We need a battery tray for small boats. Owners are swapping to sealed lithium and AGM batteries in the Group 24 size, and too many just sit loose in a locker. The case is 260 x 173 mm at the foot, about 225 mm high and up to 25 kg. It has to stand flat on its whole base with nothing hard poking into the plastic, and lift straight out once the strap is off. Customers bring their own webbing strap, 25 to 38 mm wide and up to 2 mm thick, to go over the top. Sealed batteries only, so it needn't hold a spill.

The installer fixes it to any roughly flat deck, from above, with hand tools. Some decks are a bit uneven or have wet carpet, and it mustn't rattle. Lockers are tight: keep it within 305 x 205 mm, no more than 45 mm high, and under 1 kg. With 400 N pulling on the battery for a minute, forwards, back, to either side or up, nothing may bend for good and the battery may not shift more than 25 mm. It lives in salt spray, and we want it in our gloss blue.

Figure on 2,000 a year, mid-priced: tidy, but not a showpiece. A small sheet-metal shop will make it. Their brake can't bend tighter than 3 mm inside, and its 16 mm bottom die distorts any opening that lies over it. There's no money for dedicated forming or moulding tools.

**Design reasoning**

**What the battery and the boat ask**

- Weight: 25 kg, or 250 N, on a 260 x 173 mm foot.
- Sideways: 400 N against any wall. The worst contact is at the rim.
- Upwards: 400 N through the strap. I size for all of it on one side, in case the strap pulls unevenly.
- The strap is the customer's, so the tray must offer it two anchors and a path up past the case.

**Choosing the layout**

| Choice | Taken | Weighed against it |
|---|---|---|
| Body | One folded blank with floor and four walls | A moulded tray needs a mould we can't pay for. A frame of angle needs four lengths and four mitred joints each, 8,000 lengths a year, and leaves the case partly on an uneven deck. |
| Deck screws | Through the floor, under the battery | Tabs outside the long walls: a 185 mm wide tray leaves 10 mm a side within 205 mm, and an 8.6 mm countersink takes nearly all of it. Tabs at the ends have 15 mm, but lie far from the strap. |
| Strap anchor | A slot in each long wall | A strap run under the battery puts a lump beneath the case and squeezes it when tightened. Welded loops add parts and width. |
| Sheet | Aluminium, 3 mm | Stainless of 1.5 mm brings the product to about 1.3 kg, and is too thin to sink a 2 mm deep screw head. |

Screws under the battery have a price: the battery must come out before the tray can be removed.

**A flat floor between 3 mm bends**

The case must not ride up on the bends, so the flat between them is 262.6 x 173 mm. With 3 mm sheet and a 3 mm inside radius, each bend adds 6 mm, which makes the tray 274.6 x 185 mm outside. After 0.1 mm of coat, the walls stand 268.4 x 178.8 mm apart. That leaves 4.2 mm at each end of a centred case and 2.9 mm at each side, enough for one run of 2 mm webbing.

The flat has no spare width, so on the bare floor a case that shifts sideways rides up on a bend. A 3 mm mat lifts the foot of the case level with the top of the bends and removes the problem. It is a second base pad, stuck to the floor in the shop, so it can't be left out on the boat. The screws go in through its 13 mm holes, which clear the 8.6 mm seats even if the mat lies (13 - 8.6) / 2 = 2.2 mm off.

**Screw heads that stay below the floor**

The screws are 4 mm countersunk, with 8 mm heads of 90 degrees. The seats are 8.6 mm across, so a head lies (8.6 - 8) / 2 = 0.3 mm down in bare metal and about 0.25 mm down after coating. The cone is 1.8 mm deep above a 5 mm hole, leaving a 1.2 mm land. In 2 mm sheet the land would be 0.2 mm.

There are six holes, in two rows 120 mm apart at 107 mm pitch. The middle hole of each row lies in line with a strap slot.

**Strap slots and the wall above them**

Each slot is 42 x 9 mm with round ends. Its straight edge is 33 mm long, so 25 mm webbing lies flat; 38 mm webbing passes but curls at its edges. Tumbling does little more than take off the burrs, and a strap worn through frees the battery, so the slot edges are rounded to a 1 mm radius before coating, at the cost of some handwork. That is done only after folding, as the slots have no clearance from the die to give up.

The lower edge is 8 mm above the floor and 5 mm above the end of the bend. Half the bend's developed length adds about 3.25 mm, so the slot starts 8.25 mm from the bend line, just outside the die's 8 mm half-width.

The tray is 37 mm high, which leaves a 17 mm band above the slot. Treated as a simple beam, the band sees 400 x 42 / 4 = 4,200 N·mm, and 4,200 / (3 x 17² / 6) = 29 MPa. At a height of 25 mm the band would be 5 mm deep and the same sum gives 336 MPa, about twice the roughly 160 MPa yield of 5052-H32.

**Walls and floor under 400 N**

- End wall, pushed at the rim, with the bend alone holding it: 400 x 35.5 / (170 x 3² / 6) = 56 MPa. The corner welds anneal the ends of that bend, but even annealed 5052 yields at no less than 65 MPa. The long walls have longer bends and see less.
- Floor, strap pulling up: the wall's mid-plane is 31 mm outside the screw row. Spread over one hole pitch less a countersink, 400 x 31 / (98.4 x 3² / 6) = 84 MPa. Stress close to the middle screw is higher and needs a test.
- Screws: tipping about the far row puts 400 x 151 / 120 = 503 N on the near row, mostly on its middle screw. Whether that holds depends on the deck, and a tray torn out lets 25 kg loose. Pull-out tests must set the least deck thickness for plain screws; thinner decks need anchors that go in from above and grip beneath, pull-tested as well. Their type, the hole they take in the deck and the room for their flanges under the tray have still to be worked out.

**Closed corners**

The bends carry the load without help, so open corners would pass the sums and save welding. I weld them because open ones leave eight free wall ends, and a knock at one end of a rim would fall on the end of a single bend. The end walls run the full 185 mm width and lap the long walls, so each seam is reached from outside. A round-ended relief, 1.5 mm wide, separates the bends at each corner; the weld fills it.

**A rubber pad against the deck**

A 3 mm pad under the floor's flat takes up small unevenness, stops rattle and keeps the metal off wet carpet. The battery presses it with only 250 / (262.6 x 173) = 0.0055 MPa. The screws clamp through it without spacers. I estimate 1 kN of sideways grip after the rubber relaxes, still to be tested.

**Materials and processes at 2,000 a year**

| Piece | Material | Process | What it asks of the shape |
|---|---|---|---|
| Tray | Aluminium 5052-H32, 3 mm | Laser cut, folded, TIG welded at the corners, countersunk, slot edges rounded over, tumbled, powder coated | One thickness, one bend radius, slots off the die, corner reliefs, room for coat in the holes |
| Base pad, two per tray: one against the deck, one as the mat | Black EPDM, 3 mm, adhesive-backed | Cut in one stroke on a steel-rule die | Even thickness, round corners, generous holes |

The laser and brake need no tool of our own. The steel-rule die is a flat cutter, not a forming tool. The rubber sheet and the 5356 filler are bought in. The installer supplies the screws, and the customer the strap.

**Order of assembly**

1. Cut and deburr the blank.
2. Fold the end walls, then the long walls between them.
3. Clamp, weld and dress the corners; check the inside size and the floor's flatness.
4. Countersink, round over the slot edges, tumble, pretreat, coat and bake.
5. Once the tray is cool, stick one pad beneath the floor and the other on it, centred between the bends. The rubber and its adhesive should not go through the oven.
6. On the boat: drill through the holes or, on a thin deck, mark them and set the anchors before the tray goes down; seal and drive the screws through the mat's holes, thread the strap, lower the battery and tighten.

**Check against the brief**

The model that follows lacks the thin-deck fixing, and the tray can't be released without it.

| Target | Verdict |
|---|---|
| Within 305 x 205 mm | Met: 274.8 x 185.2 mm with coat |
| Height up to 45 mm | Met: about 40 mm with pad |
| Under 1 kg | To be weighed: 237 cm³ x 2.68 + 2 x 134 cm³ x 1.2 = 0.96 kg with pad and mat, and about 0.98 kg with the coat; rubber of 1.3 g/cm³ instead of 1.2 would take it past 1 kg, so the rubber order must state 1.2 at most |
| Case flat on its whole base | Met with the 3 mm mat; on the bare floor, a case that shifts off centre would ride up on a bend |
| Nothing hard under the case | Met: the screw heads lie about 3.25 mm below the top of the mat, and the bends rise no higher than it |
| Battery lifts straight out | Met: upright walls, no lip |
| Strap 25 to 38 mm wide, 2 mm thick | Met; the widest curls at its edges |
| No lasting bend at 400 N | Sums pass at up to 84 MPa against a yield of 160; floor at the middle screws to be tested |
| Shift under 25 mm | Play is 8.4 mm lengthwise and 5.8 mm across; lift and tipping depend on the strap, to be tested |
| Fixed from above, with hand tools | Met where plain screws hold, the least deck thickness to be tested; missed on thinner decks, which still lack their anchors |
| Uneven deck, no rattle | To be tested |
| Salt spray | To be tested |
| Gloss blue | Met by the powder coat |
| Shop's bend and die limits, no forming tools | Met for the slots, which clear the die by only 0.25 mm; the corner reliefs lie over it, but are welded shut |
| Mid price at 2,000 a year | Not costed |

Weak spots remain. The slot edges are rounded, but the webbing still needs checking for chafe. Stainless screws can start corrosion where they scratch the coat, so the instructions must call for sealant under the heads too. Water can stand up to 8 mm deep before it reaches the slots; the model still needs drain holes, drilled through the end bends after folding, where neither pad covers them. The pad does not seal the pilot holes; the installer's sealant must.

design.py (build123d, millimetres) builds the pieces and their assembly, and ends with product, the parts list, where each made piece names the folder of its shop programs. Its other words: bodies: what moves as one, the first standing still; joins: how the copies of a body hold; order: each copy with the way it comes from, and how far; stands: false if it is held, hung or bolted down; mounted: what a wall, door or bench holds; carries: the load of its use; yearly: how many are made in a year; spec: the ratings, loads, sizes and flows of such a product; tools: tool points with their payload.

FILE: design.py
"""Group 24 battery tray: one folded aluminium blank with welded corners, between two rubber pads."""
from build123d import *


# Tray
LENGTH, HEIGHT = 274.6, 37
FLOOR_W = 173
SHEET = 3                 # 3.2 with the powder coat
BEND_R = 3                # inside; the brake needs one thickness in 5052-H32
RELIEF = 1.5              # width of a bend relief and its reach past the bend
EAR_DROP = 2.5            # an end wall's corner covers the side bend, and ends the seam in a bump
SLOT_L, SLOT_W = 42, 9    # 25 webbing lies flat, 38 passes
SLOT_Z = 15.5
SLOT_EDGE_R = 1           # rounded over after folding, to spare the webbing
HOLE_D, SINK_D = 5, 8.6   # DIN 74-A4 seat: the 8 mm head of a 4 mm countersunk screw lies 0.25 below the coated floor
SINK_ANGLE = 90
HOLE_PITCH, ROW_PITCH = 107, 120

# Base pad
PAD_T, PAD_CORNER_R = 3, 5
PAD_HOLE_D = 13             # clears the screw seats when a pad is laid up to 2 off

OUTER_R = BEND_R + SHEET
WIDTH = FLOOR_W + 2 * OUTER_R
FLOOR_L = LENGTH - 2 * OUTER_R  # the flat between the bends
WALL_H = HEIGHT - OUTER_R       # the flat above them
SIDE_L = LENGTH - 2 * SHEET
END_BEND_L = FLOOR_W - 2 * RELIEF
HOLES = [(i * HOLE_PITCH, j * ROW_PITCH / 2) for j in (-1, 1) for i in (-1, 0, 1)]


def make_tray():
    with BuildPart() as tray:
        # Floor, with the round ends of four reliefs and six countersunk holes
        with BuildSketch():
            Rectangle(FLOOR_L, FLOOR_W)
            with GridLocations(FLOOR_L, FLOOR_W - RELIEF, 2, 2):
                SlotOverall(2 * RELIEF, RELIEF, mode=Mode.SUBTRACT)
        extrude(amount=SHEET)
        with Locations(Plane.XY.offset(SHEET)), Locations(*HOLES):
            CounterSinkHole(HOLE_D / 2, SINK_D / 2, counter_sink_angle=SINK_ANGLE)

        # Side and end bends
        for section, middle, span, length in ((Plane.YZ, Plane.XZ, FLOOR_W, SIDE_L),
                                              (Plane.XZ, Plane.YZ, FLOOR_L, END_BEND_L)):
            with BuildSketch(section), Locations((span / 2, OUTER_R)):
                Circle(OUTER_R)
                Circle(BEND_R, mode=Mode.SUBTRACT)
                Rectangle(OUTER_R, OUTER_R, align=(Align.MIN, Align.MAX), mode=Mode.INTERSECT)
            mirror(extrude(amount=length / 2, both=True), middle)

        # Side walls, each with a strap slot
        with BuildSketch(Plane.XZ.offset(WIDTH / 2)):
            with Locations((0, OUTER_R)):
                Rectangle(SIDE_L, WALL_H, align=(Align.CENTER, Align.MIN))
            with Locations((0, SLOT_Z)):
                SlotOverall(SLOT_L, SLOT_W, mode=Mode.SUBTRACT)
        mirror(extrude(amount=-SHEET), Plane.XZ)

        # Slot edges on both faces of the side walls, without the short lines through the sheet
        reach = SLOT_W / 2 + SLOT_EDGE_R
        slot_edges = tray.edges().filter_by_position(Axis.Z, SLOT_Z - reach, SLOT_Z + reach)
        fillet(slot_edges.filter_by(Axis.Y, reverse=True), SLOT_EDGE_R)

        # End walls lap the side walls, TIG welded and dressed flush; the filler in the reliefs is left out
        with BuildSketch(Plane.YZ.offset(LENGTH / 2)), Locations((0, OUTER_R)):
            Rectangle(WIDTH, WALL_H, align=(Align.CENTER, Align.MIN))
            with GridLocations(WIDTH - OUTER_R, 0, 2, 1):
                Rectangle(OUTER_R, 2 * EAR_DROP)
            with GridLocations(FLOOR_W - RELIEF, 0, 2, 1):
                SlotOverall(2 * RELIEF, RELIEF, rotation=90, mode=Mode.SUBTRACT)
        mirror(extrude(amount=-SHEET), Plane.YZ)
    return tray.part


def make_base_pad():
    # Self-adhesive rubber for the whole flat of the floor: one beneath it, and one on it as the battery's mat
    with BuildPart() as pad:
        with BuildSketch():
            RectangleRounded(FLOOR_L, FLOOR_W, PAD_CORNER_R)
            with Locations(*HOLES):
                Circle(PAD_HOLE_D / 2, mode=Mode.SUBTRACT)
        extrude(amount=PAD_T)
    return pad.part


if __name__ == "__main__":
    tray, base_pad = make_tray(), make_base_pad()
    assembly = Compound(children=[
        Location((0, 0, PAD_T)) * tray,  # Tray-1
        Location((0, 0, 0)) * base_pad,  # Base pad-1
        Location((0, 0, PAD_T + SHEET)) * base_pad,  # Base pad-2
    ])

BATTERY_N = 250    # weight of a 25 kg battery
RESTRAINT_N = 400  # the pull that a boat's battery must bear in each direction

product = {
    "name": "Group 24 battery tray",
    "yearly": 2000,
    "pieces": {
        # The paint is a gloss polyester powder coat
        "Tray": {"folder": "tray", "material": "aluminium 5052-H32", "finish": "#2569f0 paint"},
        "Base pad": {"folder": "base_pad", "material": "rubber EPDM", "finish": "black rubber"},
    },
    "bodies": {"tray": ["Tray-1", "Base pad-1", "Base pad-2"]},
    # The pads' adhesive backs, put on after the oven
    "joins": [["Base pad-1", "Tray-1", "glue"], ["Base pad-2", "Tray-1", "glue"]],
    "order": [{"put": ["Tray-1"]}, {"put": ["Base pad-1"], "from": [0, 0, -1], "travel": 20},
              {"put": ["Base pad-2"], "from": [0, 0, 1], "travel": 40}],
    "carries": [{"on": ["Tray-1"], "newtons": BATTERY_N}],
    "stands": False,
    # The installer fits six deck screws and a ratchet strap; these are left out
    "mounted": ["Tray-1"],
    "spec": {
        "size": [LENGTH, WIDTH, HEIGHT + PAD_T],
        "grams": 960,
        "mates": [["Tray-1", "BCI Group 24 bay"], ["Tray-1", f"holes {HOLE_PITCH}"]],
        "swap": {"pull": [0, 0, 1], "grip": "Tray-1", "live": False, "tools": True},
        "loads": [{"on": "Tray-1", "newtons": RESTRAINT_N, "way": way, "at": at} for way, at in (
            ([1, 0, 0], [LENGTH / 2 - SHEET, 0, PAD_T + HEIGHT / 2]),            # battery against an end wall
            ([0, 1, 0], [0, WIDTH / 2 - SHEET, PAD_T + HEIGHT / 2]),             # battery against a side wall
            ([0, 0, 1], [0, (SHEET - WIDTH) / 2, PAD_T + SLOT_Z + SLOT_W / 2]),  # strap in a slot
        )],
    },
}
